**Hand-over after the visit to the regional schools purchasing office**

The office is tendering for a four-wheel-drive robot chassis for technology classes. Pupils add their own controller, sensors and program. We would supply 3,000 a year.

What they need:

- Runs on 6 V from five AA NiMH cells, which stay in while charging through a 5.5 x 2.1 mm barrel plug. Staff may use a screwdriver to change cells, but no soldering iron.
- Carries 0.8 kg on top, reaches 0.6 m/s with that load on a level floor, and turns on the spot on vinyl and carpet tile. Indoor use only.
- Reports wheel travel on each side in steps of 12 mm or finer, at 5 V.
- At most 260 x 210 x 125 mm with sensor holders fitted and leads tucked in, to suit their storage trays. At most 700 g without cells.
- At least 12 mm clear under the body, for taped-down cables.
- Hits skirting boards at full speed. The wheels must not take the blow.
- A 10 N tug on a sensor or lead does no damage.

It must accept:

- an Arduino Uno R3-size board, with holes at (13.97, 2.54), (15.24, 50.8), (66.04, 7.62) and (66.04, 35.56) mm from its corner
- a standard servo: opening 20.5 x 41 mm, screws on 10 x 48.8 mm
- three M18 barrel sensors, looking ahead and to either side of ahead.

Their inspectors test samples on delivery without any controller, so it has to drive forward as it leaves the box. Their repair depot solders, and wants drive spares, down to single gears, for five years.

Price decides most of the tender score. We should aim for a works cost of €30 without cells.

For whoever picks this up: we are a mid-sized teaching-equipment maker with machining, sheet-metal work, printing, painting and an electronics bench in house. We have regular suppliers for castings, mouldings, rubber, turned parts, springs, stampings and catalogue components.

# The design

**Turning on the spot sets the drive**

I start from the heaviest case the note allows: 0.7 kg of chassis, 0.13 kg of cells and 0.8 kg of load. That is 1.63 kg, or 16 N, so 4 N on each wheel.

A steered axle cannot turn on the spot, so I steer by driving the two sides at different speeds. The tyres then scrub sideways. With axles 132 mm apart, wheels 147 mm apart and friction of 0.8, each wheel has to push 0.8 x 4 x 66/√(66² + 73.5²) = 2.1 N. At a radius of 32.5 mm that is 0.07 N m. Rolling on the level takes far less.

One motor per side with a belt would save two motors, but each would need 0.14 N m. A cheap 130-size motor at 120:1 stalls at 0.17 N m, so that is too close. I use four motors. The ratio matters as much: at 48:1 the stall torque drops to 0.068 N m, which leaves nothing over for the turn. At 120:1, 24,000 rpm becomes 200 rpm, and a 65 mm wheel runs at 200/60 x π x 0.065 = 0.68 m/s unloaded.

Metal gearmotors with encoders would eat the €30. Bought plastic ones are cheap, but their maker decides how long single gears stay available, and the depot wants five years. I buy the bare motor and mould the gearbox, since 12,000 sets a year carry the tools.

Four spur stages of module 0.5 (30/8, 36/9, 36/9 and 30/15) give 120. The free gears stack on two parallel 2 mm steel pins, so the box is 14.3 mm deep. The last mesh carries 170 N mm / 7.5 mm = 23 N at stall. On a 4.1 mm face that is 23/(4.1 x 0.5 x 0.3) = 37 MPa, which moulded acetal takes for short stalls. Sintered gears would cost more for strength I don't need.

The motor lies parallel to the wheel shaft, 20.75 mm toward the middle of the chassis. A motor in line with the shaft would cover its inner end, and I want that end for the encoder.

The wheel shaft and output gear are one acetal moulding, so wheel torque crosses no joint between the gear and the wheel's hub. A knurled pin joins it to a second journal on the inner side. The wheel hangs 18.9 mm outside the outer bearing. In a turn its load and a side scrub of 2.4 N tilt the shaft with 4 x 18.9 + 2.4 x 32.5 = 154 N mm. With the bearings 14.5 mm apart, the inner one carries 10.6 N and the outer one 14.6 N, before gear forces. The pin sees 10.6 x 8.65 = 92 N mm, or 117 MPa, which is easy for hardened steel. The acetal shaft sees about 14 MPa beside the outer bearing. Acetal runs directly in the ABS housing. Ball bearings would cost more than these loads justify.

**Wheels that pull off by hand**

The rims are moulded ABS with five spokes, and the tyres are moulded natural rubber stretched over the lips. Two flats on the 5.4 mm shaft carry the torque. Two lands in the hub, 0.09 mm tight on the shaft's round, keep the wheel on over 7.5 mm. I estimate 50 N to fit or remove a wheel, and 8 N of hold at the loosest tolerance. Scrubbing pushes sideways with about 2.4 N. Both faces need gauging.

**One folded sheet under one flat one**

A flat plate with pillars and motor brackets means at least eight more pieces. A moulded tub needs a large tool spread over only 3,000 a year. I fold the base from one laser-cut blank of 1.5 mm 5052-H32. It has a floor, low side lips and four towers 40 mm wide. Each tower holds a gearmotor and turns inward at the top to carry the deck.

The weakest tower section, through the shaft and knob holes, has 26.6 mm of metal. Wheel load and side scrub bend it with 4 x 18.25 + 2.4 x 32.5 = 151 N mm, or 15 MPa. Thinner sheet would pass, but the same sheet also forms the bumper, which has to take knocks. Base and deck weigh about 271 g together, so 2 mm sheet would add 90 g and break the mass limit.

The base runs forward into a bumper 184 mm wide. It stands up to 32 mm ahead of the tyres and 5.5 mm beyond them on each side, and slopes up by 6 degrees. Slots along it take line sensors.

The rear tyres stand 4.5 mm behind the deck and would take the blow in reverse. So the base also runs on behind them, flat, into a second bumper 184 mm wide and 16 mm deep. Its edge stands 20 mm behind the tyres and adds 17 g.

A low deck between the tyres could be 121 mm wide at most. Over the tyres, with 9.5 mm to spare, it is 174 x 198 mm. It is laser-cut flat from the same sheet and carries the Uno holes, the servo opening and plenty of slots. Three small folded brackets hold the M18 sensors, the outer two turned by 33 degrees. All sheet parts are powder-coated. Most M3 clearance holes are cut 3.4 mm, so 3.28 mm remains.

**Counting wheel turns**

A disc on the motor would count far more finely than anyone asks, at 24,000 rpm. I put a ten-slot disc on the inner end of each front wheel shaft, running in a bought optical fork. That gives 20 edges over 204 mm, or 10.2 mm each. The fork's flange slides onto the gearmotor's own screws behind 5 mm spacers. The rear wheels go without, to save cost.

**Wiring for a controller that isn't there yet**

The five-cell holder is bought and sits on the floor between the front and rear motors. A resettable fuse replaces one of its cell links. It holds 2.6 A, and a full-load turn takes about 4 x 1.2 x 0.07/0.17 = 2 A, plus the motors' small no-load current. Heat lowers that hold, so the turn has to be tried with warm cells. The toggle switch selects run or charge, and charge cuts the drives.

The two motors of each side run in parallel, with the left pair wired the other way round. Their plugs leave the factory mated to the supply sockets, so the chassis drives straight ahead for the inspectors. Later the school opens two releasable ties, pulls the leads up through the deck's cable slots and connects its own controller. Ties on the motor caps are there to keep pull off the solder tags.

**Putting it together**

Press-in nuts go into the base before coating, then the cell holder is screwed down. Each gearbox is built up on its outer half, and its motor is clipped in with a strap. Gearmotors go in from above and move outward against the towers. Two long screws each enter from outside. Encoders, wheels and plugs follow, then the deck with its loom already soldered. To fit or change cells, staff undo four screws, open the ties of any sockets that are still parked, unplug the deck and any leads that run up to a controller, and lay it aside.

**Against the note**

- Size: met, 249 x 184 x 109 mm with the brackets, against 260 x 210 x 125 mm, once the encoder leads, drawn lying out in front, are tucked in.
- Mass: met, 631 g without cells, against 700 g.
- Supply and charging: met, 6 V, with a 5.5 x 2.1 mm socket; it needs a NiMH charger that stops itself.
- Payload of 0.8 kg: met for the towers with the load in the middle of the deck, at 15 MPa against a yield of about 190 MPa; a load on one corner is to be tested. The acetal shaft isn't shown to last: its 14 MPa leaves out fatigue, creep and the sharp step at the flats, which have to be worked out.
- 0.6 m/s loaded: to be tested. The free speed of 0.68 m/s leaves room for rolling drag.
- Turning on the spot: to be tested. 0.07 N m is well under stall but above the 0.05 N m I rate for steady running, so long spins at full load will heat the motors; how long they may last must be worked out.
- Travel steps: met, 10.2 mm against 12 mm. Running at 5 V isn't met yet: the fork's LED needs a series resistor, which the model lacks.
- Clearance: met, 15.5 mm under the tips of the holder's screws, against 12 mm.
- Skirting boards: to be tested. Going forward the front bumper meets them first. In reverse the rear one does, since it ends 118.5 mm behind the middle and the tyres end at 98.5 mm, which leaves 20 mm. How much either bumper bends is to be tested.
- 10 N tug: met for the brackets when pulled along the sensor, at 41 MPa across the foot's holes, against the same yield; sideways tugs are still to be calculated. Leads are to be tested; an encoder plug may simply pull out.
- Controller, servo and sensor fits: met for the holes and openings. A centre sensor that reaches more than about 34 mm behind its bracket overhangs the servo, and the parked leads must be cleared from under the servo opening.
- Cell change without soldering: met, though the deck has to come off.
- Driving without a controller: missed. Once cells are fitted it drives, forward only, but a motor that jams then gets hot enough to burn fingers, and nothing cuts it off yet.
- Spares: met by the layout, because motors unclip and gearboxes unscrew. Five years' supply isn't secured: we must keep the gear moulds and contract or stock the motors. A new motor needs soldering, and the pressed pins make gear changes a depot job.
- €30: not costed, which must happen before we tender. The folded base, plastic gears and bearings, bare bought motors and only two encoders all serve it.

Weak spots still open: wheels are held by friction alone, which creep will loosen. If ageing tests leave too little hold, a screw must go through the hub into the shaft. With all bearing play taken up, I estimate a contact ratio of only 1.1 at the 8-tooth pinion and 1.16 at the 9-tooth pinions; moulding tolerances have yet to be included. The fuse guards against shorts, not against one jammed motor, so the school's motor driver has to limit that current. That won't do for the inspectors, who drive without one: a stalled motor makes 6 x 1.2 = 7.2 W of heat, enough to burn fingers. Before release, samples included, each motor needs a cut-out of its own, tested with a jammed wheel and in a full-load turn, which it must let through. A full-load turn takes 2/4 = 0.5 A per motor plus its no-load current, and a jam 1.2 A at most. A resettable fuse trips at about twice the current it holds, so it has almost no room between the two. A switch that opens on the heat of the motor's can looks likelier, but its opening temperature, its seat on the can and its wiring have to be worked out. The model doesn't have these cut-outs yet.

design.py (build123d, millimetres) builds the pieces and their assembly, and ends with product, the parts list, where each made piece names the folder of its shop programs. Its other words: bodies: what moves as one, the first standing still; joins: how the copies of a body hold; joints: a tree, each at 0 in the pose drawn; couples: gears, screws, belts and cables; rolls: how it runs on the floor; cables: drawn only; order: each copy with the way it comes from, and how far; show: about six seconds of the product at work; along: threaded on before the wire is fixed; carries: the load of its use; yearly: how many are made in a year; spec: the ratings, loads, sizes and flows of such a product; drives: what moves each axis; tools: tool points with their payload; tolerances: datums, sizes and fits that matter, by piece. Part 1 of 2:

FILE: design.py
"""4WD: a skid-steer chassis with four offset gearmotors and two wheel encoders.

z is up, the front bumper points to -y and +x is the robot's left.
"""
from math import acos, cos, degrees, pi, radians, sin, tan

from build123d import *


SIDES = (-1, 1)
ON_FLOOR = (Align.CENTER, Align.CENTER, Align.MIN)
HANGING = (Align.CENTER, Align.CENTER, Align.MAX)
LEAD_IN = 0.3

# Axles
WHEEL_R = 32.5
AXLE_Y = 66
WHEEL_X = 73.5
SPOKE_ANGLES = {"front right": 143, "front left": 20, "rear right": -10, "rear left": 40}

# Sheet metal
SHEET = 1.5
BEND_R = 1.5
BEND_OUT = BEND_R + SHEET
M3_CLOSE, M3_CLEAR, M3_LOOSE = 3.2, 3.4, 4
CLINCH_HOLE = 4.2  # M3 self-clinching nut

# Base
FLOOR_Z = 18
BASE_HALF = 56
FLOOR_HALF = BASE_HALF - BEND_OUT
REAR_BUMPER, REAR_BUMPER_Y = (184, 16), 110.5  # flat, and 20 behind the tyres
BEND_RELIEF = 0.8
FLOOR_NECK = FLOOR_HALF - BEND_RELIEF
LIP_H, LIP_FRONT, LIP_R = 9.5, -100, 3
TOWER_Y, TOWER_W, TOWER_H = 58, 40, 56.5
TOWER_END = TOWER_Y + TOWER_W / 2
FLANGE_IN, FLANGE_R = 43, 3
DECK_SCREWS = [(-48, 58.5), (48, 58.5), (-48, -62), (48, -53.5)]
WINDOW, WINDOW_X, WINDOW_YS = (31.5, 16.3), 31.5, (73.5, -75)
REAR_SLOT, REAR_SLOT_Y, REAR_SLOT_PITCH = (33.5, M3_CLEAR), 69.5, 14.2
HOLDER_SCREW_X, HOLDER_SCREW_Y = 30.5, -1
SHAFT_HOLE, KNOB_HOLE = 8.4, 5

# Front bumper, measured forward from its bend
BUMPER_Y, BUMPER_TILT = -101.5, 6
BUMPER_DEPTH, BUMPER_FRONT_HALF = 29.2, 48.8
WING_BACK, WING_TIP_X, WING_TIP_R = 1, 87.5, 4.5
BEND_SLOT = (76, 6)
SENSOR_SLOT_Y, SENSOR_SLOT_L, SENSOR_SLOT_PITCH = 19.5, 27.5, 30.8
WING_SLOT = ((49.3, 19.5), (73.8, 8.5))
BUMPER_HOLE_X, BUMPER_HOLE_Y = 25.8, 10

# Deck
DECK_Z = FLOOR_Z + TOWER_H
DECK_TOP = DECK_Z + SHEET
DECK_W, DECK_L, DECK_Y, DECK_R = 174, 198, -5, 20
SIDE_SLOT_W, SIDE_SLOT_XS = 4, (64.5, 78.5)
SIDE_SLOT_SPANS = ((78, 53), (45, 0.5), (-7.5, -53))
REAR_ROW_Y, REAR_ROW_L, REAR_ROW_PITCH = 87.2, 20, 50
REAR_LONG_Y, REAR_LONG_L = 73.2, 45
FRONT_SLOT_Y, FRONT_SLOT_L = -96, 57
CORNER_ANGLE = 33
CORNER_SLOT_AT, CORNER_SLOT_L = (59.8, -90.5), 26
INNER_SLOT_AT, INNER_SLOT_L = (53.7, -78.6), 39.5
CABLE_SLOT, CABLE_SLOT_X, CABLE_SLOT_Y = (52, 11.5), 29.3, -49
SERVO_CUT, SERVO_Y = (20.5, 41), -45.2  # standard-size hobby servo
SERVO_HOLE, SERVO_PITCH = 4.3, (10, 48.8)
UNO_HOLES = ((13.97, 2.54), (15.24, 50.8), (66.04, 7.62), (66.04, 35.56))  # Arduino Uno R3 and Romeo, from the board's corner
UNO_X, UNO_Y = 32, 49.3
BOARD_HOLES = [
    *[(UNO_X - x, UNO_Y - y) for x, y in UNO_HOLES],
    (-39.7, 56.5), (-50.7, 48.2), (-47.5, 37), (-21.9, 42.5), (-21, 36.2), (-21.9, -2), (-50.7, -2),  # for other boards
    (17, 42.5), (39.2, 50.2), (33.5, 37.4), (30, -6.3), (33.7, -10.4),
    (-39, -7.4), (-41, -11.4),
]
PANEL_X, PANEL_Y = 24.5, 83.3
SWITCH_HOLE, SOCKET_HOLE = 6.4, 8.4

# Ring bracket, for an M18 barrel sensor
BRACKET_W, BRACKET_RING_Z, BRACKET_BORE = 24, 21, 18.5
BRACKET_HOLE_Z, BRACKET_HOLE_PITCH = 10, 14.5
BRACKET_FOOT, BRACKET_FOOT_R, BRACKET_SCREW_BACK, BRACKET_SCREW_PITCH = 9.5, 2, 5.9, 17

# Gearbox. Its z is the output axis, from the face on the tower inward; the motor lies toward +x.
BOX_HALF, BOX_NOSE, BOX_T, BOX_SPLIT, BOX_WALL = 11.3, 11.6, 14.3, 7.2, 1.2
DRAFT, CORE_DRAFT = 0.5, 0.7
MOUNT_X, MOUNT_Y = -9, 8.75
NOSE_R = BOX_HALF - MOUNT_Y
JOURNAL_BORE, JOURNAL_BOSS, JOURNAL_H = 5.5, 7.8, 1.4
KNOB_D, KNOB_H = 4, 2.2
PIN_D, PIN_PRESS_BORE, PIN_RUN_BORE = 2, 1.98, 2.1
KNURL_D, KNURL_RIDGES, KNURL_L = 2.08, 12, 3
IDLER_PIN_Z, IDLER_PIN_L, OUTPUT_PIN_Z, OUTPUT_PIN_L = -1.3, 16, -0.3, 16
IDLER_BOSS_H, IDLER_END_ROOM = 2.2, 0.7  # room for the longest pin of ISO 2338
PEG_X, PEG_Y, PEG_D, PEG_H, PEG_BOSS = 19.3, 8.5, 1.8, 2, 3.8
CASE_SCREW_X, CASE_SCREW_Y, CASE_SCREW_SEAT = 26, 5.6, 5.7
CASE_HEAD_BORE, CASE_SCREW_CLEAR, CASE_SCREW_PILOT = 4.5, 2.4, 1.65
MOTOR_Z, MOTOR_SEAT_D, NECK_H, NECK_HALF_FLATS = 18.7, 8.4, 11, 8.8
MOTOR_SEAT_BORE, NECK_PLAY = 6.07, 0.3  # with their draft, the bore is 6.17 at the end of the motor's boss and the neck 20.13 at its face
LUG_Z, LUG_H, LUG_W, LUG_REACH = 23.9, 2.5, 3.6, 13.4
STRAP_W, STRAP_T, STRAP_END_Z, STRAP_DRAFT = 7, 0.9, 21.7, 1
STRAP_OVERTRAVEL = 0.25  # the splayed legs fall 0.1 short, and still drop over the lugs
STRAP_WINDOW_Z, STRAP_WINDOW = LUG_Z - STRAP_OVERTRAVEL, (LUG_W + 0.4, LUG_H + 0.6 + STRAP_OVERTRAVEL)

# Gear train: 30/8 x 36/9 x 36/9 x 30/15 = 120; the teeth bear about 40 MPa at stall
# The idler pin is pressed in, and each gear and journal has 0.05 of radial play. With all of it taken up
# the 9/36 meshes open by 0.15 and keep a contact ratio of 1.16, the 8/30 mesh 1.1 and the 15/30 mesh 1.38.
MODULE, PRESSURE_ANGLE = 0.5, 20
MOTOR_TEETH, FIRST_TEETH, SMALL_TEETH, BIG_TEETH, LAST_TEETH, OUTPUT_TEETH = 8, 30, 9, 36, 15, 30
SHIFT, LAST_SHIFT, PINION_ADDENDUM, WHEEL_ADDENDUM, TOOTH_DEPTH = 0.4, 0.1, 0.9, 1.1, 2.2  # in modules
PINION_BACKLASH, WHEEL_BACKLASH, ROOT_R = 0.04, 0.06, 0.15
IDLER_X = MODULE * (SMALL_TEETH + BIG_TEETH) / 2
MOTOR_X = IDLER_X + MODULE * (MOTOR_TEETH + FIRST_TEETH) / 2
END_PLAY, WHEEL_GAP, THRUST_H, THRUST_D = 0.15, 0.45, 0.3, 6.6
OUTPUT_WHEEL_H, THIRD_WHEEL_H, SECOND_WHEEL_H, FIRST_WHEEL_H = 4.1, 2.5, 1.2, 1.2
THIRD_PINION_H = THRUST_H + OUTPUT_WHEEL_H + WHEEL_GAP
SECOND_PINION_H = THIRD_WHEEL_H + 2 * WHEEL_GAP - END_PLAY
FIRST_PINION_H = SECOND_WHEEL_H + 2 * WHEEL_GAP - END_PLAY
OUTPUT_Z = THIRD_Z = BOX_WALL + END_PLAY
SECOND_Z = OUTPUT_Z + THRUST_H + OUTPUT_WHEEL_H + END_PLAY
FIRST_Z = THIRD_Z + THIRD_PINION_H + THIRD_WHEEL_H + END_PLAY
INNER_SHAFT_Z = SECOND_Z + SECOND_PINION_H + SECOND_WHEEL_H + END_PLAY
INNER_COLLAR_H = 0.7
INNER_COLLAR_Z = BOX_T - BOX_WALL - END_PLAY - INNER_COLLAR_H
PINION_Z, PINION_H, PINION_HUB_D, PINION_HUB_H = 9.4, 3.6, 5.4, 3.2
WEB_R, WEB_T, THIN_WELL, DEEP_WELL = 5.3, 1.7, 0.4, 0.8  # each wheel's gate lies in a well, clear of the next gear

# Output shaft: the TT gearmotor's 5.4 mm with two flats
SHAFT_D, SHAFT_FLATS = 5.4, 3.7
SHAFT_OUT, SHAFT_IN = 11.5, 25.5
SHAFT_END_BORE, SHAFT_END_DEPTH = 1.6, 8

# Motor, size 130: the FA-130 frame's can and boss
MOTOR_D, MOTOR_FLATS, MOTOR_CAN, MOTOR_CAP = 20.1, 15.1, 20, 5
MOTOR_BOSS, MOTOR_BOSS_H, MOTOR_SHAFT_L, CAP_BOSS, CAP_BOSS_H = 6.15, 1.6, 9.5, 10, 2
MOTOR_TAG_X, MOTOR_TAG_Y, MOTOR_TAG_L = 5.5, 5.6, 3
MOTOR_END = MOTOR_Z + MOTOR_CAN + MOTOR_CAP

# Wheel. Its z points outward from the middle of the tyre.
TYRE_HALF, TYRE_WALL, TYRE_CROWN, TYRE_SHOULDER = 13, 2.6, 0.4, 2
TREAD_BLOCKS, TREAD_DEPTH, GROOVE_W, GROOVE_PITCH, CROSS_GROOVE_W, TREAD_SLANT = 30, 1, 1, 4, 1.3, 0.8
CENTRE_GROOVE_W, SEAM_W, SEAM_H = 2.2, 0.6, 0.4
RIM_R, RIM_HALF, RIM_LIP, SEAT_R, BARREL_R = 26.5, 12.9, 1.3, 24.5, 23
BEAD_W, BEAD_RIB, BEAD_STRETCH = 2, 1.2, 0.85
SPOKES, SPOKE_W, SPOKE_T, SPOKE_DROP, SPOKE_ROOT_R, SPOKE_TIP_R = 5, 6.4, 3.8, 2, 11.5, 21.8
HUB_D, HUB_BORE, HUB_END, SOCKET_D = 14, 11.8, -16, 7.6
HUB_RECESS_R, HUB_RECESS, HUB_CAP_R, HUB_CAP_H, HUB_HOLE = 7.5, 5, 3, 2.8, 2.2
SPOKE_EDGE_R = 0.8
STUD_D, STUD_H, STUD_R = 1.8, 1.6, 4.4
SPOKE_SKIN, SOCKET_PLAY, LAND_W, LAND_GRIP = 1.6, 0.05, 2, 0.09  # the wheel goes on and off with about 50 N
SHAFT_TIP_Z = BASE_HALF - SHEET + SHAFT_OUT - WHEEL_X

# Encoder
DISC_R, DISC_T, DISC_SLOTS, DISC_SLOT_RADII = 7.5, 1, 10, (4.4, 6.6)
DISC_COLLAR_D, DISC_COLLAR_H = 7.2, 1.2
DISC_SCREW_D, DISC_SCREW_L, DISC_SCREW_PILOT = 1.7, 6, 1.3
SPACER_D, SPACER_L = 7, 5
BOARD_SIZE, BOARD_T, BOARD_R, BOARD_X = (14.5, 12), 1.6, 1, -15.4
FORK_W, FORK_H, FORK_GAP, FORK_THROAT, FORK_EAR_T = 6.2, 11.2, 3, 6.9, 2
FORK_HALF = SHAFT_IN + DISC_T / 2 - BOX_T - SPACER_L
FORK_PINS, FORK_PIN_HOLE = (10, 2.54), 0.8
PH_PITCH, PH_PIN_HOLE, PH_BODY, PH_WALL, PH_FLOOR = 2, 0.75, (7.9, 4.5, 6), 0.55, 1.5  # JST PH, three ways
PH_PIN_Y, PH_PLUG_OUT = 0.55, 2
LEAD_PLUG, LEAD_PLUG_PITCH = (7.8, 14, 2.6), 2.54  # for a 2.54 mm pin header
LEAD_PLUG_PLACES = (((21, -154), -66), ((-21, -184), 42))
WIRE_D, LEAD_TWIST = 1.3, 38

# Supply
CELLS, CELL_PITCH, CELL_D = 5, 15, 14.5  # IEC R6 (AA), 50.5 long
HOLDER, HOLDER_Y, HOLDER_WALL, HOLDER_FLOOR = (77, 57.5, 15.5), 1.5, 1.2, 2
CRADLE_H, CRADLE_PITCH = 1, 24  # ribs that keep the cells off the screw heads
CELL_Z = HOLDER_FLOOR + CRADLE_H + CELL_D / 2
EYELET_D, EYELET_RIM, EYELET_T, LINK_W, HOLDER_TAG_L = 2.5, 4, 0.3, 5, 6
FUSE_BODY, FUSE_LINK = (10, 5.4, 1), 2  # a PTC strap in place of the third cell link
SPRING_L, SPRING_R, SPRING_WIRE, SPRING_TURNS = 9, 3.7, 0.7, 4
SWITCH_CASE, SWITCH_BUSH, SWITCH_PIVOT, SWITCH_TILT = (13, 8, 10), 9, 6.9, 12.5
SWITCH_TAG_PITCH, SWITCH_TAG_L = 4.6, 5.1
SWITCH_CLIP, SWITCH_CLIP_PITCH = (1.6, 1.4), 4.6
PANEL_NUT_H, WASHER_T = 2, 0.5
SWITCH_Z = DECK_Z - WASHER_T - PANEL_NUT_H
JACK_BODY_D, JACK_BODY_L, JACK_BUSH, JACK_TAG_X, JACK_TAG_L = 10.5, 9, 5, 2.8, 4
MOTOR_PLUG, SUPPLY_PLUG, PLUG_OVERLAP = (6.4, 12, 4), (8.2, 13, 6.6), 5  # two ways
PLUG_X, PLUG_PITCH, PLUG_PLAY = 28, 3, 0.1
TIE_X, TIE_W, TIE_T, TIE_HEAD = 34.5, 2.5, 1, (5, 3.6, 4.7)
NECK_DRAFT = (BASE_HALF - SHEET - TIE_X - BOX_SPLIT) * tan(radians(DRAFT))
PLUG_SEAT = NECK_HALF_FLATS - NECK_DRAFT
BARB_W, BARB_L, BARB_H = 2, 2, 0.5
LEAD_TIE_X = 13.6
CLIP_Y, CLIP_BASE, CLIP_ROOM, CLIP_W, CLIP_T = 56, 13, (7, 3.4), 5, 1.2


def polar(r, angle):
    return r * cos(radians(angle)), r * sin(radians(angle))


def mirrored(*points):
    """Each (x, y) on both sides of the robot."""
    return [(side * x, y) for x, y in points for side in SIDES]


def fan(plane, centre, start, sweep):
    """The section of a bend."""
    with BuildSketch(plane) as section:
        with BuildLine():
            inner = CenterArc(centre, BEND_R, start, sweep)
            outer = CenterArc(centre, BEND_OUT, start, sweep)
            Line(inner @ 0, outer @ 0)
            Line(inner @ 1, outer @ 1)
        make_face()
    return section.sketch


# ---------------------------------------------------------------- sheet metal

def floor_plan():
    with BuildSketch() as plan:
        with Locations((0, (REAR_BUMPER_Y + BUMPER_Y) / 2)):
            Rectangle(2 * FLOOR_NECK, REAR_BUMPER_Y - BUMPER_Y)
        with Locations((0, REAR_BUMPER_Y)):
            RectangleRounded(*REAR_BUMPER, WING_TIP_R)
        with Locations((0, (TOWER_END + LIP_FRONT) / 2)):
            Rectangle(2 * FLOOR_HALF, TOWER_END - LIP_FRONT)
        with Locations(*mirrored(*[(WINDOW_X, y) for y in WINDOW_YS])):
            SlotOverall(*WINDOW, rotation=90, mode=Mode.SUBTRACT)
        with Locations((0, REAR_SLOT_Y)), GridLocations(0, REAR_SLOT_PITCH, 1, 3):
            SlotOverall(*REAR_SLOT, mode=Mode.SUBTRACT)
        with Locations((0, BUMPER_Y)):
            SlotOverall(*BEND_SLOT, mode=Mode.SUBTRACT)
        with Locations(*mirrored((HOLDER_SCREW_X, HOLDER_SCREW_Y))):
            Circle(CLINCH_HOLE / 2, mode=Mode.SUBTRACT)
    return plan.sketch


def bumper_plan():
    """The bend lies on y = 0, and the bumper toward -y."""
    tip, corner = Vector(WING_TIP_X, -WING_BACK - WING_TIP_R), Vector(BUMPER_FRONT_HALF, -BUMPER_DEPTH)
    reach = corner - tip
    touch = tip + reach.normalized().rotate(Axis.Z, degrees(acos(WING_TIP_R / reach.length))) * WING_TIP_R
    with BuildSketch() as plan:
        with BuildLine():
            Polyline((0, 0), (FLOOR_NECK, 0), (FLOOR_NECK, -WING_BACK), (WING_TIP_X, -WING_BACK))
            ThreePointArc((WING_TIP_X, -WING_BACK), tip + Vector(WING_TIP_R, 0), touch)
            Polyline(touch, corner, (0, -BUMPER_DEPTH))
            mirror(about=Plane.YZ)
        make_face()
        SlotOverall(*BEND_SLOT, mode=Mode.SUBTRACT)
        with Locations((0, -SENSOR_SLOT_Y)), GridLocations(SENSOR_SLOT_PITCH, 0, 3, 1):
            SlotOverall(SENSOR_SLOT_L, M3_CLEAR, mode=Mode.SUBTRACT)
        for side in SIDES:
            a, b = (Vector(side * x, -y) for x, y in WING_SLOT)
            SlotCenterPoint((a + b) / 2, b, M3_CLEAR, mode=Mode.SUBTRACT)
        with Locations(*mirrored((BUMPER_HOLE_X, -BUMPER_HOLE_Y))):
            Circle(M3_CLEAR / 2, mode=Mode.SUBTRACT)
    return plan.sketch


def wall_plan():
    """A lip with its two towers, between the bends: along the robot, and up from the floor's underside."""
    with BuildSketch() as plan:
        with Locations((LIP_FRONT, BEND_OUT)):
            Rectangle(TOWER_END - LIP_FRONT, LIP_H - BEND_OUT, align=Align.MIN)
        fillet(plan.vertices().group_by(Axis.X)[0].sort_by(Axis.Y)[-1], LIP_R)
        with Locations(*mirrored((TOWER_Y, TOWER_H / 2))):
            Rectangle(TOWER_W, TOWER_H - 2 * BEND_OUT)
        with Locations(*mirrored((AXLE_Y, WHEEL_R - FLOOR_Z))):
            Circle(SHAFT_HOLE / 2, mode=Mode.SUBTRACT)
        with Locations(*mirrored((AXLE_Y - IDLER_X, WHEEL_R - FLOOR_Z))):
            Circle(KNOB_HOLE / 2, mode=Mode.SUBTRACT)
    return plan.sketch


def flange_plan(side):
    """The two flanges of one side, which carry the deck."""
    with BuildSketch() as plan:
        with Locations((side * (FLANGE_IN + FLOOR_HALF) / 2, 0)), GridLocations(0, 2 * TOWER_Y, 1, 2):
            Rectangle(FLOOR_HALF - FLANGE_IN, TOWER_W)
        fillet(plan.vertices().group_by(Axis.X)[0 if side > 0 else -1], FLANGE_R)
        with Locations(*[at for at in DECK_SCREWS if at[0] * side > 0]):
            Circle(CLINCH_HOLE / 2, mode=Mode.SUBTRACT)
    return plan.sketch


MOTOR_HOLES = [(end * (AXLE_Y - MOUNT_X), WHEEL_R - FLOOR_Z + up * MOUNT_Y) for end in SIDES for up in SIDES]


def make_base():
    bend_axis = Axis((0, BUMPER_Y, BEND_OUT), (-1, 0, 0))
    with BuildPart() as base:
        extrude(floor_plan(), SHEET, dir=(0, 0, 1))
        for side in SIDES:
            start = 0 if side > 0 else 90
            extrude(fan(Plane.XZ.offset(-LIP_FRONT), (side * FLOOR_HALF, BEND_OUT), -start, -90), TOWER_END - LIP_FRONT, dir=(0, 1, 0))
            extrude(Plane.YZ.offset(side * BASE_HALF) * wall_plan(), SHEET, dir=(-side, 0, 0))
            for y in (-TOWER_Y, TOWER_Y):
                extrude(fan(Plane.XZ.offset(y), (side * FLOOR_HALF, TOWER_H - BEND_OUT), start, 90), TOWER_W / 2, both=True)
            extrude(Plane.XY.offset(TOWER_H) * flange_plan(side), SHEET, dir=(0, 0, -1))
            bumper_bend = fan(Plane.YZ.offset(side * BEND_SLOT[0] / 2), (BUMPER_Y, BEND_OUT), -90, -BUMPER_TILT)
            extrude(bumper_bend, FLOOR_NECK - BEND_SLOT[0] / 2, dir=(side, 0, 0))
        add(extrude(Pos(0, BUMPER_Y) * bumper_plan(), SHEET, dir=(0, 0, 1), mode=Mode.PRIVATE).rotate(bend_axis, BUMPER_TILT))
        with BuildSketch(Plane.YZ):
            with Locations(*MOTOR_HOLES):
                Circle(M3_CLEAR / 2)
        extrude(amount=BASE_HALF, both=True, mode=Mode.SUBTRACT)
    return base.part


def deck_plan():
    with BuildSketch() as plan:
        with Locations((0, DECK_Y)):
            RectangleRounded(DECK_W, DECK_L, DECK_R)
        for rear, front in SIDE_SLOT_SPANS:
            with Locations(*mirrored(*[(x, (rear + front) / 2) for x in SIDE_SLOT_XS])):
                SlotCenterToCenter(rear - front, SIDE_SLOT_W, rotation=90, mode=Mode.SUBTRACT)
        with Locations((0, REAR_ROW_Y)), GridLocations(REAR_ROW_PITCH, 0, 3, 1):
            SlotCenterToCenter(REAR_ROW_L, M3_CLEAR, mode=Mode.SUBTRACT)
        for y, length in ((REAR_LONG_Y, REAR_LONG_L), (FRONT_SLOT_Y, FRONT_SLOT_L)):
            with Locations((0, y)):
                SlotCenterToCenter(length, M3_CLEAR, mode=Mode.SUBTRACT)
        for (x, y), length in ((CORNER_SLOT_AT, CORNER_SLOT_L), (INNER_SLOT_AT, INNER_SLOT_L)):
            for side in SIDES:
                with Locations((side * x, y)):
                    SlotCenterToCenter(length, M3_CLEAR, rotation=side * CORNER_ANGLE, mode=Mode.SUBTRACT)
        with Locations(*mirrored((CABLE_SLOT_X, CABLE_SLOT_Y))):
            SlotOverall(*CABLE_SLOT, rotation=90, mode=Mode.SUBTRACT)
        with Locations((0, SERVO_Y)):
            Rectangle(*SERVO_CUT, mode=Mode.SUBTRACT)
            with GridLocations(*SERVO_PITCH, 2, 2):
                Circle(SERVO_HOLE / 2, mode=Mode.SUBTRACT)
        for places, d in ((BOARD_HOLES, M3_CLEAR), (DECK_SCREWS, M3_LOOSE), ([(PANEL_X, PANEL_Y)], SWITCH_HOLE), ([(-PANEL_X, PANEL_Y)], SOCKET_HOLE)):
            with Locations(*places):
                Circle(d / 2, mode=Mode.SUBTRACT)
    return plan.sketch


def make_deck():
    with BuildPart() as deck:
        extrude(deck_plan(), SHEET)
    return deck.part


def ring_plan():
    """The bracket's upright, above its bend."""
    with BuildSketch() as plan:
        with Locations((0, (BEND_OUT + BRACKET_RING_Z) / 2)):
            Rectangle(BRACKET_W, BRACKET_RING_Z - BEND_OUT)
        with Locations((0, BRACKET_RING_Z)):
            Circle(BRACKET_W / 2)
            Circle(BRACKET_BORE / 2, mode=Mode.SUBTRACT)
        with Locations(*mirrored((BRACKET_HOLE_PITCH / 2, BRACKET_HOLE_Z))):
            Circle(M3_CLEAR / 2, mode=Mode.SUBTRACT)
    return plan.sketch


def foot_plan():
    """The bracket's foot behind its bend; the screws lie on y = 0."""
    with BuildSketch() as plan:
        with Locations((0, (BRACKET_FOOT + BEND_OUT) / 2 - BRACKET_SCREW_BACK)):
            Rectangle(BRACKET_W, BRACKET_FOOT - BEND_OUT)
        fillet(plan.vertices().group_by(Axis.Y)[-1], BRACKET_FOOT_R)
    return plan.sketch


def make_ring_bracket():
    with BuildPart() as bracket:
        extrude(foot_plan(), SHEET)
        extrude(fan(Plane.YZ, (BEND_OUT - BRACKET_SCREW_BACK, BEND_OUT), -90, -90), BRACKET_W / 2, both=True)
        extrude(Plane.XZ.offset(BRACKET_SCREW_BACK) * ring_plan(), SHEET, dir=(0, 1, 0))
        with GridLocations(BRACKET_SCREW_PITCH / 2, 0, 3, 1):
            Hole(M3_CLEAR / 2, SHEET)
    return bracket.part


# ---------------------------------------------------------------- wheel

def flatted(d, flats, z=0):
    """A round section with two flats that face y."""
    with BuildSketch(Plane.XY.offset(z)) as section:
        Circle(d / 2)
        Rectangle(d, flats, mode=Mode.INTERSECT)
    return section.sketch


def spoke_windows():
    with BuildSketch() as windows:
        Circle(SPOKE_TIP_R)
        Circle(SPOKE_ROOT_R, mode=Mode.SUBTRACT)
        with PolarLocations(RIM_R / 2, SPOKES):
            Rectangle(RIM_R, SPOKE_W, mode=Mode.SUBTRACT)
        fillet(windows.vertices().filter_by(lambda v: Vector(v).length < SPOKE_ROOT_R + 1), 3)
        fillet(windows.vertices().filter_by(lambda v: Vector(v).length > SPOKE_TIP_R - 0.01), 1.2)
    return windows.sketch


def make_rim():
    lean = tan(radians(CORE_DRAFT))
    face, lip, rib = RIM_HALF, RIM_HALF - RIM_LIP, RIM_HALF - RIM_LIP - BEAD_W
    crown, tip, floor = face - 0.3, face - 0.3 - SPOKE_DROP, face - HUB_RECESS
    under, depth = floor - 1.6, floor - HUB_END
    seat = [(RIM_R, lip), (SEAT_R, lip - 0.05), (SEAT_R, rib), (RIM_R, rib - 0.05), (RIM_R, rib - BEAD_RIB), (SEAT_R, rib - BEAD_RIB - 0.05)]
    with BuildPart() as rim:
        with BuildSketch(Plane.XZ) as section:
            Polygon(
                (HUB_HOLE / 2, SHAFT_TIP_Z), (HUB_HOLE / 2 + depth * lean, floor + HUB_CAP_H), (HUB_CAP_R - 0.6, floor + HUB_CAP_H), (HUB_CAP_R, floor),
                (HUB_RECESS_R - 1.8, floor), (HUB_RECESS_R, crown), (SPOKE_ROOT_R - 1.5, crown), (SPOKE_TIP_R + 0.9, tip),
                (BARREL_R, face - 0.9), (SEAT_R - 0.4, face - 0.9), (SEAT_R, face), (RIM_R, face),
                *seat, *[(r, -z) for r, z in seat[::-1]], (RIM_R, -face),
                (BARREL_R + 1.6 * face * lean, -face), (BARREL_R, tip - SPOKE_T), (SPOKE_ROOT_R - 1.5, crown - SPOKE_T),
                (HUB_D / 2 + depth * lean, crown - SPOKE_T), (HUB_D / 2, HUB_END), (HUB_BORE / 2, HUB_END), (HUB_BORE / 2 - depth * lean, under),
                (SOCKET_D / 2 + depth * lean, under), (SOCKET_D / 2, HUB_END), (HUB_HOLE / 2, HUB_END),
                align=None,
            )
            fillet(section.vertices().group_by(Axis.Y)[-1].sort_by(Axis.X)[-1], 0.8)
            fillet(section.vertices().filter_by(lambda v: abs(v.Y - crown) < 0.01 and v.X < HUB_RECESS_R + 1), 1.2)
        revolve(axis=Axis.Z)
        extrude(Plane.XY.offset(face) * spoke_windows(), face - tip + SPOKE_T + 0.5, dir=(0, 0, -1), taper=2, mode=Mode.SUBTRACT)
        window_edges = rim.edges(Select.LAST).filter_by(lambda e: e.bounding_box().min.Z > tip - 0.1)
        fillet(window_edges, SPOKE_EDGE_R)
        with BuildSketch(Plane.XY, mode=Mode.PRIVATE) as hollows:  # the spokes are cored out from behind
            Circle(SPOKE_TIP_R)
            Circle(HUB_RECESS_R + SPOKE_SKIN, mode=Mode.SUBTRACT)
            add(offset(spoke_windows(), SPOKE_SKIN - 0.3, mode=Mode.PRIVATE), mode=Mode.SUBTRACT)
        with BuildSketch(Plane.XZ, mode=Mode.PRIVATE) as skin:
            Polygon((0, 0), (BARREL_R, 0), (BARREL_R, tip - SPOKE_SKIN), (SPOKE_ROOT_R - 1.5, crown - SPOKE_SKIN), (0, crown - SPOKE_SKIN), align=None)
        add(extrude(hollows.sketch, face, mode=Mode.PRIVATE) & revolve(Plane.XZ * skin.sketch_local, Axis.Z, mode=Mode.PRIVATE), mode=Mode.SUBTRACT)
        with Locations((0, 0, floor)), PolarLocations(STUD_R, SPOKES):  # mock wheel nuts
            Cone(STUD_D / 2, STUD_D / 2 - 0.2, STUD_H, align=ON_FLOOR)
        extrude(flatted(SHAFT_D + SOCKET_PLAY, SHAFT_FLATS + SOCKET_PLAY, HUB_END), SHAFT_TIP_Z - HUB_END, mode=Mode.SUBTRACT)
        chamfer(rim.faces().sort_by(Axis.Z)[:2].sort_by(SortBy.AREA)[0].inner_wires()[0].edges(), 0.3)
        with BuildSketch(Plane.XY.offset(SHAFT_TIP_Z)):  # two lands grip the shaft's round; the hub springs oval, and closes on the flats
            Rectangle(SHAFT_D + 1, LAND_W)
            Circle((SHAFT_D - LAND_GRIP) / 2, mode=Mode.SUBTRACT)
        extrude(amount=HUB_END + 1 - SHAFT_TIP_Z)
    return rim.part


def make_tyre():
    bead_r, bead_out = SEAT_R - BEAD_STRETCH, RIM_HALF - RIM_LIP - 0.05
    bead_in, groove_r = bead_out - BEAD_W + 0.1, WHEEL_R - TREAD_DEPTH
    with BuildPart() as tyre:
        with BuildSketch(Plane.XZ) as section:
            with BuildLine():
                ThreePointArc((WHEEL_R - TYRE_CROWN, -TYRE_HALF), (WHEEL_R, 0), (WHEEL_R - TYRE_CROWN, TYRE_HALF))
                for s in SIDES:
                    Polyline(
                        (WHEEL_R - TYRE_CROWN, s * TYRE_HALF), (RIM_R + 0.9, s * TYRE_HALF), (RIM_R + 0.1, s * bead_out), (bead_r, s * bead_out),
                        (bead_r, s * bead_in), (RIM_R, s * bead_in), (RIM_R + 1.5, s * (TYRE_HALF - TYRE_WALL)), (WHEEL_R - TYRE_WALL, s * (TYRE_HALF - TYRE_WALL - 0.5)), (WHEEL_R - TYRE_WALL, 0),
                    )
            make_face()
            fillet(section.vertices().group_by(Axis.X)[-1], TYRE_SHOULDER)
            with Locations((groove_r + 0.15 + TREAD_DEPTH / 2, 0)), GridLocations(0, GROOVE_PITCH, 1, 5):
                Rectangle(TREAD_DEPTH, GROOVE_W, mode=Mode.SUBTRACT)
            with Locations((groove_r + 0.15 + TREAD_DEPTH / 2, 0)):
                Rectangle(TREAD_DEPTH, CENTRE_GROOVE_W, mode=Mode.SUBTRACT)
        revolve(axis=Axis.Z)
        zigzag = [(TREAD_SLANT / 2, -TYRE_HALF - 1), (-TREAD_SLANT, -2 * GROOVE_PITCH), (TREAD_SLANT, 0), (-TREAD_SLANT, 2 * GROOVE_PITCH), (TREAD_SLANT / 2, TYRE_HALF + 1)]
        with BuildSketch(Plane.YZ.offset(groove_r), mode=Mode.PRIVATE) as groove:
            Polygon(*[(y + CROSS_GROOVE_W / 2, z) for y, z in zigzag], *[(y - CROSS_GROOVE_W / 2, z) for y, z in zigzag[::-1]], align=None)
        cutter = extrude(Plane.YZ.offset(groove_r) * groove.sketch_local, 2 * TREAD_DEPTH, dir=(1, 0, 0), mode=Mode.PRIVATE)
        with PolarLocations(0, TREAD_BLOCKS):
            add(cutter, mode=Mode.SUBTRACT)
        with BuildSketch():  # the seam in the centre groove
            Circle(groove_r + 0.15 + SEAM_H)
            Circle(groove_r - 0.5, mode=Mode.SUBTRACT)
        extrude(amount=SEAM_W / 2, both=True)
    return tyre.part


# ---------------------------------------------------------------- gearmotor

def box_plan(inset=0):
    """The gearbox's outline: square at the nose, round about the motor."""
    nose, half = BOX_NOSE - inset, BOX_HALF - inset
    with BuildSketch() as plan:
        with Locations(((MOTOR_X - nose) / 2, 0)):
            Rectangle(MOTOR_X + nose, 2 * half)
        fillet(plan.vertices().group_by(Axis.X)[0], NOSE_R - inset)
        with Locations((MOTOR_X, 0)):
            Circle(half)
    return plan.sketch


def gear_room(screw_boss):
    """The room for the gears, between the bosses of screws and pegs."""
    with BuildSketch() as room:
        add(box_plan(BOX_WALL))
        for s in SIDES:
            with Locations((MOUNT_X - NOSE_R, s * (MOUNT_Y + NOSE_R))):
                RectangleRounded(4 * NOSE_R, 4 * NOSE_R, NOSE_R, mode=Mode.SUBTRACT)
            SlotCenterPoint((PEG_X, s * BOX_HALF), (PEG_X, s * PEG_Y), PEG_BOSS, mode=Mode.SUBTRACT)
            screw, motor = Vector(CASE_SCREW_X, s * CASE_SCREW_Y), Vector(MOTOR_X, 0)
            SlotCenterPoint(motor + (screw - motor).normalized() * BOX_HALF, screw, screw_boss, mode=Mode.SUBTRACT)
    return room.sketch


def cored_hole(d, depth, align):
    """A moulded hole that is d wide at its far end and opens toward its mouth."""
    mouth = d / 2 + depth * tan(radians(CORE_DRAFT))
    Cone(*(mouth, d / 2)[::1 if align == ON_FLOOR else -1], depth, align=align, mode=Mode.SUBTRACT)


def lead_in(d, align):
    """A chamfer at the mouth of a hole, which runs on upward (ON_FLOOR) or downward."""
    Cone(*(d / 2 + LEAD_IN, d / 2 - LEAD_IN)[::1 if align == ON_FLOOR else -1], 2 * LEAD_IN, align=align, mode=Mode.SUBTRACT)


def pair(x, y, z):
    return Locations((x, -y, z), (x, y, z))


def make_outer_case():
    split = Plane.XY.offset(BOX_SPLIT)
    with BuildPart() as case:
        extrude(split * box_plan(), -BOX_SPLIT, taper=DRAFT)
        extrude(split * gear_room(CASE_HEAD_BORE + 2), BOX_WALL - BOX_SPLIT, taper=DRAFT, mode=Mode.SUBTRACT)
        Cylinder(JOURNAL_BOSS / 2, JOURNAL_H, align=HANGING)
        Hole(JOURNAL_BORE / 2, BOX_SPLIT)
        with Locations((IDLER_X, 0)):
            Cone(KNOB_D / 2 - 0.15, KNOB_D / 2, KNOB_H, align=HANGING)
        with Locations((IDLER_X, 0, IDLER_PIN_Z)):
            Cylinder(PIN_PRESS_BORE / 2, BOX_SPLIT, align=ON_FLOOR, mode=Mode.SUBTRACT)
        with Locations((IDLER_X, 0, BOX_WALL)):
            lead_in(PIN_PRESS_BORE, HANGING)
        with pair(MOUNT_X, MOUNT_Y, BOX_SPLIT):
            cored_hole(M3_CLOSE, BOX_SPLIT, HANGING)
        with pair(MOUNT_X, MOUNT_Y, 0):
            lead_in(M3_CLOSE, ON_FLOOR)
        with pair(PEG_X, PEG_Y, BOX_SPLIT):
            cored_hole(PEG_D, BOX_SPLIT - BOX_WALL, HANGING)
        with pair(CASE_SCREW_X, CASE_SCREW_Y, 0):
            cored_hole(CASE_HEAD_BORE, CASE_SCREW_SEAT, ON_FLOOR)
            Hole(CASE_SCREW_CLEAR / 2, BOX_T)
    return case.part


def make_inner_case():
    split, neck_end = Plane.XY.offset(BOX_SPLIT), MOTOR_Z + NECK_H
    at_motor, idler_boss_z = Pos(MOTOR_X, 0), FIRST_Z + FIRST_PINION_H + FIRST_WHEEL_H + END_PLAY
    with BuildPart() as case:
        extrude(split * box_plan(), BOX_T - BOX_SPLIT, taper=DRAFT)
        extrude(at_motor * flatted(2 * BOX_HALF, 2 * NECK_HALF_FLATS, BOX_SPLIT), neck_end - BOX_SPLIT, taper=DRAFT)
        extrude(split * gear_room(CASE_HEAD_BORE), BOX_T - BOX_WALL - BOX_SPLIT, taper=DRAFT, mode=Mode.SUBTRACT)
        extrude(at_motor * flatted(MOTOR_D + NECK_PLAY, MOTOR_FLATS + NECK_PLAY, neck_end), BOX_T - neck_end, taper=CORE_DRAFT, mode=Mode.SUBTRACT)
        with BuildSketch(Plane.XZ):  # lugs for the strap, with a ramp
            for s in SIDES:
                root, tip = MOTOR_X + s * (BOX_HALF - 0.6), MOTOR_X + s * LUG_REACH
                Polygon(*[(root, LUG_Z), (tip, LUG_Z), (tip, LUG_Z + 0.9), (root, LUG_Z + LUG_H + 0.4)][::s], align=None)
        extrude(amount=LUG_W / 2, both=True)
        with Locations((0, 0, BOX_T)):
            Cylinder(JOURNAL_BOSS / 2, JOURNAL_H, align=ON_FLOOR)
            Hole(JOURNAL_BORE / 2, BOX_T)
        with Locations((IDLER_X, 0, idler_boss_z)):  # the idler pin's second seat
            Cylinder(KNOB_D / 2, BOX_T - idler_boss_z, align=ON_FLOOR)
        with Locations((IDLER_X, 0, BOX_T)):
            Cone(KNOB_D / 2, KNOB_D / 2 - 0.08, IDLER_BOSS_H, align=ON_FLOOR)
        with Locations((IDLER_X, 0, idler_boss_z)):
            Cylinder(PIN_PRESS_BORE / 2, IDLER_PIN_Z + IDLER_PIN_L + IDLER_END_ROOM - idler_boss_z, align=ON_FLOOR, mode=Mode.SUBTRACT)
            lead_in(PIN_PRESS_BORE, ON_FLOOR)
        with Locations((MOTOR_X, 0, MOTOR_Z)):  # the seat for the motor's face and boss
            Cone(MOTOR_SEAT_D / 2 + 0.1, MOTOR_SEAT_D / 2, MOTOR_Z - BOX_T, align=HANGING)
            cored_hole(MOTOR_SEAT_BORE, MOTOR_Z - BOX_T + BOX_WALL, HANGING)
            lead_in(MOTOR_BOSS, HANGING)
        with pair(MOUNT_X, MOUNT_Y, BOX_SPLIT):
            cored_hole(M3_CLOSE, BOX_T - BOX_SPLIT, ON_FLOOR)
        with pair(PEG_X, PEG_Y, BOX_SPLIT):
            Cylinder(PEG_D / 2, PEG_H, align=HANGING)
        chamfer(case.edges().group_by(Axis.Z)[0], 0.3)
        with pair(CASE_SCREW_X, CASE_SCREW_Y, BOX_SPLIT):
            cored_hole(CASE_SCREW_PILOT, BOX_T - BOX_WALL - BOX_SPLIT, ON_FLOOR)
    return case.part


def make_motor_strap():
    """Lies over the motor's end cap at z = 0, with its legs toward -z."""
    length = MOTOR_END - STRAP_END_Z
    top = BOX_HALF - 0.25
    foot = top + length * tan(radians(STRAP_DRAFT))
    with BuildPart() as strap:
        with BuildSketch(Plane.XZ) as section:
            Polygon((-foot - STRAP_T, -length), (-foot, -length), (-top, 0), (top, 0), (foot, -length), (foot + STRAP_T, -length), (top + STRAP_T, STRAP_T), (-top - STRAP_T, STRAP_T), align=None)
            fillet(section.vertices().group_by(Axis.Y)[1], 1.5)
            fillet(section.vertices().group_by(Axis.Y)[-1], 1.5 + STRAP_T)
        extrude(amount=STRAP_W / 2, both=True)
        Cylinder(CAP_BOSS / 2 + 1.7, STRAP_T, align=ON_FLOOR)
        Hole(CAP_BOSS / 2 + 0.15, 2 * STRAP_T)
        with Locations((0, 0, STRAP_WINDOW_Z - MOTOR_END)):
            Box(4 * BOX_HALF, *STRAP_WINDOW, align=ON_FLOOR, mode=Mode.SUBTRACT)
    return strap.part


def teeth(count, shift, z=0):
    """Involute teeth, each flank drawn as an arc; the first tooth points along +x."""
    alpha = radians(PRESSURE_ANGLE)
    pitch = MODULE * count / 2
    addendum, backlash = (PINION_ADDENDUM, PINION_BACKLASH) if shift > 0 else (WHEEL_ADDENDUM, WHEEL_BACKLASH)
    base, tip = pitch * cos(alpha), pitch + MODULE * (shift + addendum)
    root = tip - MODULE * TOOTH_DEPTH
    thickness = MODULE * (pi / 2 + 2 * shift * tan(alpha)) - backlash

    def flank(r, side):
        roll = acos(base / max(r, base))
        return polar(r, side * degrees(thickness / 2 / pitch + tan(alpha) - alpha - tan(roll) + roll))

    def foot(side):
        return Vector(flank(root, side)).rotate(Axis.Z, side * degrees(ROOT_R / root))

    low = max(root + ROOT_R, base)
    with BuildLine(mode=Mode.PRIVATE) as tooth:
        for side in SIDES:
            TangentArc(flank(root + ROOT_R, side), foot(side), tangent=-Vector(flank(root, side)))
            if root + ROOT_R < base:
                Line(flank(root + ROOT_R, side), flank(base, side))
            ThreePointArc(flank(low, side), flank(0.6 * low + 0.4 * tip, side), flank(tip, side))
        Line(flank(tip, -1), flank(tip, 1))
        Line(foot(1), foot(-1).rotate(Axis.Z, 360 / count))
    with BuildSketch(Plane.XY.offset(z)) as gear:
        make_face([Rot(Z=360 * k / count) * edge for k in range(count) for edge in tooth.edges()])
    return gear.sketch


def web_ring(z):
    """Where a wheel is cored out, between its hub and its rim."""
    with BuildSketch(Plane.XY.offset(z)) as ring:
        Circle(WEB_R)
        Circle(THRUST_D / 2, mode=Mode.SUBTRACT)
    return ring.sketch


def cluster(pinion, pinion_shift, pinion_h, wheel, wheel_h, well):
    """A pinion with a wheel above it, running free on a steel pin."""
    with BuildPart() as gear:
        extrude(teeth(pinion, pinion_shift), pinion_h, dir=(0, 0, 1))
        extrude(teeth(wheel, -SHIFT, pinion_h), wheel_h, dir=(0, 0, 1))
        extrude(web_ring(pinion_h + wheel_h), -well, mode=Mode.SUBTRACT)
        Hole(PIN_RUN_BORE / 2, pinion_h + wheel_h)
        lead_in(PIN_RUN_BORE, ON_FLOOR)
    return gear.part


def make_motor_pinion():
    """Only the hub is pressed on the shaft's knurl; the thin ring under the teeth has the shaft's size, and is free of stress."""
    with BuildPart() as pinion:
        extrude(teeth(MOTOR_TEETH, SHIFT), PINION_H, dir=(0, 0, 1))
        with Locations((0, 0, PINION_H)):
            Cylinder(PINION_HUB_D / 2, PINION_HUB_H, align=ON_FLOOR)
        Cylinder(PIN_D / 2, PINION_H, align=ON_FLOOR, mode=Mode.SUBTRACT)
        with Locations((0, 0, PINION_H + PINION_HUB_H)):
            Hole(PIN_PRESS_BORE / 2, PINION_HUB_H)
            lead_in(PIN_PRESS_BORE, HANGING)
    return pinion.part


def make_first_gear():
    return cluster(SMALL_TEETH, SHIFT, FIRST_PINION_H, FIRST_TEETH, FIRST_WHEEL_H, THIN_WELL)


def make_second_gear():
    return cluster(SMALL_TEETH, SHIFT, SECOND_PINION_H, BIG_TEETH, SECOND_WHEEL_H, THIN_WELL)


def make_third_gear():
    return cluster(LAST_TEETH, LAST_SHIFT, THIRD_PINION_H, BIG_TEETH, THIRD_WHEEL_H, DEEP_WELL)


def make_output_gear():
    """One with the wheel's shaft; z is the gearbox's."""
    journal_end = -JOURNAL_H - 0.3
    with BuildPart() as gear:
        extrude(flatted(SHAFT_D, SHAFT_FLATS, -SHAFT_OUT), SHAFT_OUT + journal_end)
        chamfer(gear.edges().group_by(Axis.Z)[0], 0.3)
        with Locations((0, 0, OUTPUT_Z)):
            Cylinder(SHAFT_D / 2, OUTPUT_Z - journal_end, align=HANGING)
            Cylinder(THRUST_D / 2, THRUST_H, align=ON_FLOOR)
        extrude(teeth(OUTPUT_TEETH, -LAST_SHIFT, OUTPUT_Z + THRUST_H), OUTPUT_WHEEL_H, dir=(0, 0, 1))
        extrude(web_ring(OUTPUT_Z + THRUST_H), OUTPUT_WHEEL_H - WEB_T - DEEP_WELL, mode=Mode.SUBTRACT)
        extrude(web_ring(OUTPUT_Z + THRUST_H + OUTPUT_WHEEL_H), -DEEP_WELL, mode=Mode.SUBTRACT)
        with Locations((0, 0, OUTPUT_PIN_Z)):
            Cylinder(PIN_PRESS_BORE / 2, OUTPUT_PIN_L, align=ON_FLOOR, mode=Mode.SUBTRACT)
        with Locations((0, 0, -SHAFT_OUT)):
            cored_hole(SHAFT_END_BORE, SHAFT_END_DEPTH, ON_FLOOR)
    return gear.part

def make_inner_shaft():
    """The output's second journal and its encoder end; z is the gearbox's."""
    journal_end = BOX_T + JOURNAL_H + 0.3
    with BuildPart() as shaft:
        extrude(flatted(SHAFT_D, SHAFT_FLATS, journal_end), SHAFT_IN - journal_end)
        chamfer(shaft.edges().group_by(Axis.Z)[-1], 0.3)
        with Locations((0, 0, INNER_SHAFT_Z)):
            Cylinder(SHAFT_D / 2, journal_end - INNER_SHAFT_Z, align=ON_FLOOR)
        with Locations((0, 0, INNER_COLLAR_Z)):
            Cylinder(THRUST_D / 2, INNER_COLLAR_H, align=ON_FLOOR)
        with Locations((0, 0, OUTPUT_PIN_Z)):
            Cylinder(PIN_PRESS_BORE / 2, OUTPUT_PIN_L, align=ON_FLOOR, mode=Mode.SUBTRACT)
        with Locations((0, 0, SHAFT_IN)):
            Cylinder(DISC_SCREW_PILOT / 2, DISC_SCREW_L, align=HANGING, mode=Mode.SUBTRACT)
    return shaft.part


def make_motor():
    """Its front face lies on z = 0, and the shaft points to -z."""
    with BuildPart() as can:
        extrude(flatted(MOTOR_D, MOTOR_FLATS), MOTOR_CAN)
        fillet(can.edges().group_by(Axis.Z)[0], 0.9)
        Cylinder(MOTOR_BOSS / 2, MOTOR_BOSS_H, align=HANGING)
        Hole(PIN_D / 2 + 0.02, 2 * MOTOR_CAN)
    return can.part


def make_motor_cap():
    with BuildPart() as cap:
        extrude(flatted(MOTOR_D, MOTOR_FLATS), MOTOR_CAP)
        fillet(cap.edges().group_by(Axis.Z)[-1], 1.2)
        with Locations((0, 0, MOTOR_CAP)):
            Cylinder(CAP_BOSS / 2, CAP_BOSS_H, align=ON_FLOOR)
            with Locations(*mirrored((MOTOR_TAG_X, MOTOR_TAG_Y))):
                Box(2, 0.4, MOTOR_TAG_L, align=ON_FLOOR)  # solder tags
        Hole(PIN_D / 2 + 0.02, 2 * MOTOR_CAP)
    return cap.part


def make_motor_shaft():
    return make_pin(MOTOR_SHAFT_L + MOTOR_CAN + MOTOR_CAP + CAP_BOSS_H, [PINION_Z + PINION_H - MOTOR_Z + MOTOR_SHAFT_L + 0.1])


# ---------------------------------------------------------------- encoder

def make_encoder_disc():
    """Lies on the shaft's end at z = 0; its collar takes the flats."""
    inner, outer = DISC_SLOT_RADII
    half = 90 / DISC_SLOTS
    with BuildPart() as disc:
        with BuildSketch():
            Circle(DISC_R)
            with PolarLocations(0, DISC_SLOTS):
                Polygon(polar(inner, -half), polar(outer, -half), polar(outer, half), polar(inner, half), align=None, mode=Mode.SUBTRACT)
        extrude(amount=DISC_T)
        Cylinder(DISC_COLLAR_D / 2, DISC_COLLAR_H, align=HANGING)
        extrude(flatted(SHAFT_D + 0.2, SHAFT_FLATS + 0.2), -DISC_COLLAR_H, mode=Mode.SUBTRACT)
        Hole(DISC_SCREW_D / 2 + 0.1, DISC_T)
    return disc.part


def make_encoder_board():
    with BuildPart() as board:
        with BuildSketch():
            RectangleRounded(*BOARD_SIZE, BOARD_R)
            with GridLocations(*FORK_PINS, 2, 2):
                Circle(FORK_PIN_HOLE / 2, mode=Mode.SUBTRACT)
            with Locations((0, PH_PIN_Y)), GridLocations(PH_PITCH, 0, 3, 1):
                Circle(PH_PIN_HOLE / 2, mode=Mode.SUBTRACT)
        extrude(amount=BOARD_T)
    return board.part


def make_optical_fork():
    """Hangs under its board, with a side flange that slides onto the gearmotor's screws."""
    with BuildPart() as fork:
        Box(2 * FORK_HALF, FORK_W, FORK_H, align=HANGING)
        chamfer(fork.edges().filter_by(Axis.X).group_by(Axis.Z)[0], 0.8)
        with Locations((0, 0, -FORK_THROAT)):
            Box(FORK_GAP, FORK_W, FORK_H, align=HANGING, mode=Mode.SUBTRACT)
        with Locations((0, 0, -1.6)):
            Box(4 * PH_PITCH, FORK_W - 2, 1.6, align=ON_FLOOR, mode=Mode.SUBTRACT)
        with BuildSketch(Plane.YZ.offset(-FORK_HALF)):
            with Locations((0, BOARD_X - MOUNT_X)):
                SlotCenterToCenter(2 * MOUNT_Y, FORK_W)
                with GridLocations(2 * MOUNT_Y, 0, 2, 1):  # slots that open toward the shaft, with a flared mouth
                    SlotCenterPoint((0, -FORK_W / 4), (0, 0), M3_CLOSE, mode=Mode.SUBTRACT)
                    with Locations((0, -FORK_W / 2)):
                        Trapezoid(M3_CLOSE + 4 * LEAD_IN, 1.2, 60, align=(Align.CENTER, Align.MIN), mode=Mode.SUBTRACT)
        extrude(amount=FORK_EAR_T)
        with GridLocations(*FORK_PINS, 2, 2):
            Cylinder(0.33, BOARD_T + 0.8, align=ON_FLOOR)
    return fork.part


def make_encoder_socket():
    width, depth, height = PH_BODY
    with BuildPart() as socket:
        Box(width, depth, height, align=ON_FLOOR)
        with Locations((0, 0, PH_FLOOR)):
            Box(width - 2 * PH_WALL, depth - 2 * PH_WALL, height, align=ON_FLOOR, mode=Mode.SUBTRACT)
        with Locations((0, depth / 2, PH_FLOOR + 1)):
            Box(2 * PH_PITCH - 0.8, 2 * PH_WALL, height, align=ON_FLOOR, mode=Mode.SUBTRACT)  # keyway
        with Locations((0, PH_PIN_Y, -BOARD_T - 1)), GridLocations(PH_PITCH, 0, 3, 1):
            Cylinder(0.32, BOARD_T + height, align=ON_FLOOR)
    return socket.part


def make_encoder_plug():
    width, depth, height = PH_BODY
    with BuildPart() as plug:
        Box(width - 2 * PH_WALL - 0.1, depth - 2 * PH_WALL - 0.1, height - PH_FLOOR + PH_PLUG_OUT, align=ON_FLOOR)
        with Locations((0, 0, height - PH_FLOOR + PH_PLUG_OUT)):
            Box(width + 0.6, depth - 2 * PH_WALL - 0.1, 0.9, align=HANGING)
        with Locations((0, depth / 2 - PH_WALL, 1.2)):
            Box(2 * PH_PITCH - 1, 2 * PH_WALL, height - PH_FLOOR + PH_PLUG_OUT - 1.2, align=ON_FLOOR)  # key
        with Locations((0, PH_PIN_Y)), GridLocations(PH_PITCH, 0, 3, 1):
            Cylinder(0.3, height - PH_FLOOR, align=ON_FLOOR, mode=Mode.SUBTRACT)
    return plug.part


def make_lead_plug():
    """The wires enter at y = 0, and the contacts face -y."""
    width, length, height = LEAD_PLUG
    with BuildPart() as plug:
        Box(width, length, height, align=(Align.CENTER, Align.MAX, Align.MIN))
        with Locations((0, -length, height / 2)), GridLocations(LEAD_PLUG_PITCH, 0, 3, 1):
            Box(1.2, 6, 1.2, mode=Mode.SUBTRACT)
        with Locations((0, 4.5 - length, height)), GridLocations(LEAD_PLUG_PITCH, 0, 3, 1):
            Box(1.6, 2, 1, mode=Mode.SUBTRACT)  # windows of the contacts' catches
    return plug.part


# ---------------------------------------------------------------- supply

def make_cell_holder():
    width, length, height = HOLDER
    with BuildPart() as holder:
        Box(width, length, height, align=ON_FLOOR)
        fillet(holder.edges().filter_by(Axis.Z), 1.2)
        with Locations((0, 0, HOLDER_FLOOR)):
            Box(width - 2 * HOLDER_WALL, length - 2 * HOLDER_WALL, height, align=ON_FLOOR, mode=Mode.SUBTRACT)
            with GridLocations(CELL_PITCH, 0, CELLS - 1, 1):
                Box(1.2, length - 2 * HOLDER_WALL, 4, align=ON_FLOOR)
            with GridLocations(0, CRADLE_PITCH, 1, 2):
                Box(width - 2 * HOLDER_WALL, 2, CRADLE_H, align=ON_FLOOR)
        with BuildSketch(Plane.YZ):
            with Locations((0, height)):
                Trapezoid(length / 2, 7, 60, rotation=180)
        extrude(amount=width, both=True, mode=Mode.SUBTRACT)  # finger notches
        with BuildSketch(Plane.XZ):
            with Locations((0, CELL_Z)), GridLocations(CELL_PITCH, 0, CELLS, 1):
                Circle(EYELET_D / 2)
        extrude(amount=length, both=True, mode=Mode.SUBTRACT)
        with Locations(*[(x, y - HOLDER_Y, HOLDER_FLOOR) for x, y in mirrored((HOLDER_SCREW_X, HOLDER_SCREW_Y))]):
            CounterSinkHole(M3_CLOSE / 2, 3.36, HOLDER_FLOOR, 90)
    return holder.part


def eyelet():
    """A contact's shank, through the holder's wall and its link, and rolled over outside."""
    with BuildPart() as shank:
        Cylinder(EYELET_D / 2, HOLDER_WALL + EYELET_T, align=HANGING)
        with Locations((0, 0, -HOLDER_WALL - EYELET_T)):
            Cylinder(EYELET_RIM / 2, EYELET_T, align=HANGING)
    return shank.part


def make_cell_strip(length, eyelets):
    """Outside the holder's wall: a link from one cell's plus to the next one's minus, or an end's solder tag."""
    with BuildPart() as strip:
        with BuildSketch(Plane.XY.offset(-HOLDER_WALL)):
            SlotCenterPoint((length / 2, 0), (length, 0), LINK_W)
            with Locations(*[(k * length, 0) for k in range(eyelets)]):
                Circle(EYELET_D / 2, mode=Mode.SUBTRACT)
        extrude(amount=-EYELET_T)
    return strip.part


def make_fuse():
    """A taped PTC strap that lies flat on the holder's wall, with an eyelet through each of its tabs."""
    with BuildPart() as fuse:
        add(make_cell_strip(CELL_PITCH, 2))
        with Locations((CELL_PITCH / 2, 0, -HOLDER_WALL)):
            Box(*FUSE_BODY, align=HANGING)
    return fuse.part


def make_cell_spring():
    """The minus contact: a conical spring on its eyelet."""
    with BuildPart() as spring:
        with BuildLine() as coil:
            Helix(SPRING_L / SPRING_TURNS, SPRING_L, SPRING_R, center=(0, 0, SPRING_WIRE), cone_angle=-9)
        with BuildSketch(Plane(coil.line @ 0, z_dir=coil.line % 0)):
            Circle(SPRING_WIRE / 2)
        sweep(is_frenet=True)
        Cylinder(SPRING_R + SPRING_WIRE, SPRING_WIRE + 0.1, align=ON_FLOOR)
        add(eyelet())
    return spring.part


def make_cell_contact():
    with BuildPart() as contact:
        Cylinder(3.2, 0.4, align=ON_FLOOR)
        Cone(2.2, 1.6, 1, align=ON_FLOOR)
        add(eyelet())
    return contact.part


def switch_clips():
    """The frame's claws, which run down both sides of the case."""
    _, width, height = SWITCH_CASE
    with BuildPart() as clips:
        with GridLocations(SWITCH_CLIP_PITCH, width - SWITCH_CLIP[1], 2, 2):
            Box(*SWITCH_CLIP, height, align=HANGING)
    return clips.part


def make_switch_bush():
    length, width, _ = SWITCH_CASE
    with BuildPart() as bush:
        Box(length, width, 0.6, align=HANGING)
        add(switch_clips())
        Cylinder(3, SWITCH_BUSH, align=ON_FLOOR)
        chamfer(bush.edges().group_by(Axis.Z)[-1], 0.3)
        with Locations((0, 0, SWITCH_PIVOT - 2.2)):
            Cylinder(2.2, SWITCH_BUSH, align=ON_FLOOR, mode=Mode.SUBTRACT)
    return bush.part


def make_switch_case():
    length, width, height = SWITCH_CASE
    with BuildPart() as case:
        with Locations((0, 0, -0.6)):
            Box(length - 0.4, width - 0.4, height - 0.6, align=HANGING)
        chamfer(case.edges().group_by(Axis.Z)[0], 0.5)
        add(switch_clips(), mode=Mode.SUBTRACT)
    return case.part


def make_switch_tags():
    with BuildPart() as tags:
        with Locations((0, 0, -SWITCH_CASE[2])), GridLocations(SWITCH_TAG_PITCH, 0, 3, 1):
            Box(0.8, 2, SWITCH_TAG_L, align=HANGING)
    return tags.part


def make_switch_lever():
    with BuildPart() as lever:
        Sphere(2.16)
        Cone(1.1, 1.5, 12.5, align=ON_FLOOR)
        fillet(lever.edges().group_by(Axis.Z)[-1], 1)
    return lever.part


def make_charging_socket():
    """For a 5.5 x 2.1 barrel plug; its shoulder lies under the deck at z = 0."""
    with BuildPart() as socket:
        Cylinder(JACK_BODY_D / 2, JACK_BODY_L, align=HANGING)
        Cylinder(4, JACK_BUSH, align=ON_FLOOR)
        chamfer(socket.edges().group_by(Axis.Z)[-1], 0.4)
        with Locations((0, 0, JACK_BUSH - 9.5)):
            Cylinder(2.85, 9.5, align=ON_FLOOR, mode=Mode.SUBTRACT)
            Cylinder(1, 8, align=ON_FLOOR)
        with Locations((0, 0, -JACK_BODY_L)), GridLocations(2 * JACK_TAG_X, 0, 2, 1):
            Box(0.5, 2.2, JACK_TAG_L, align=HANGING)
    return socket.part
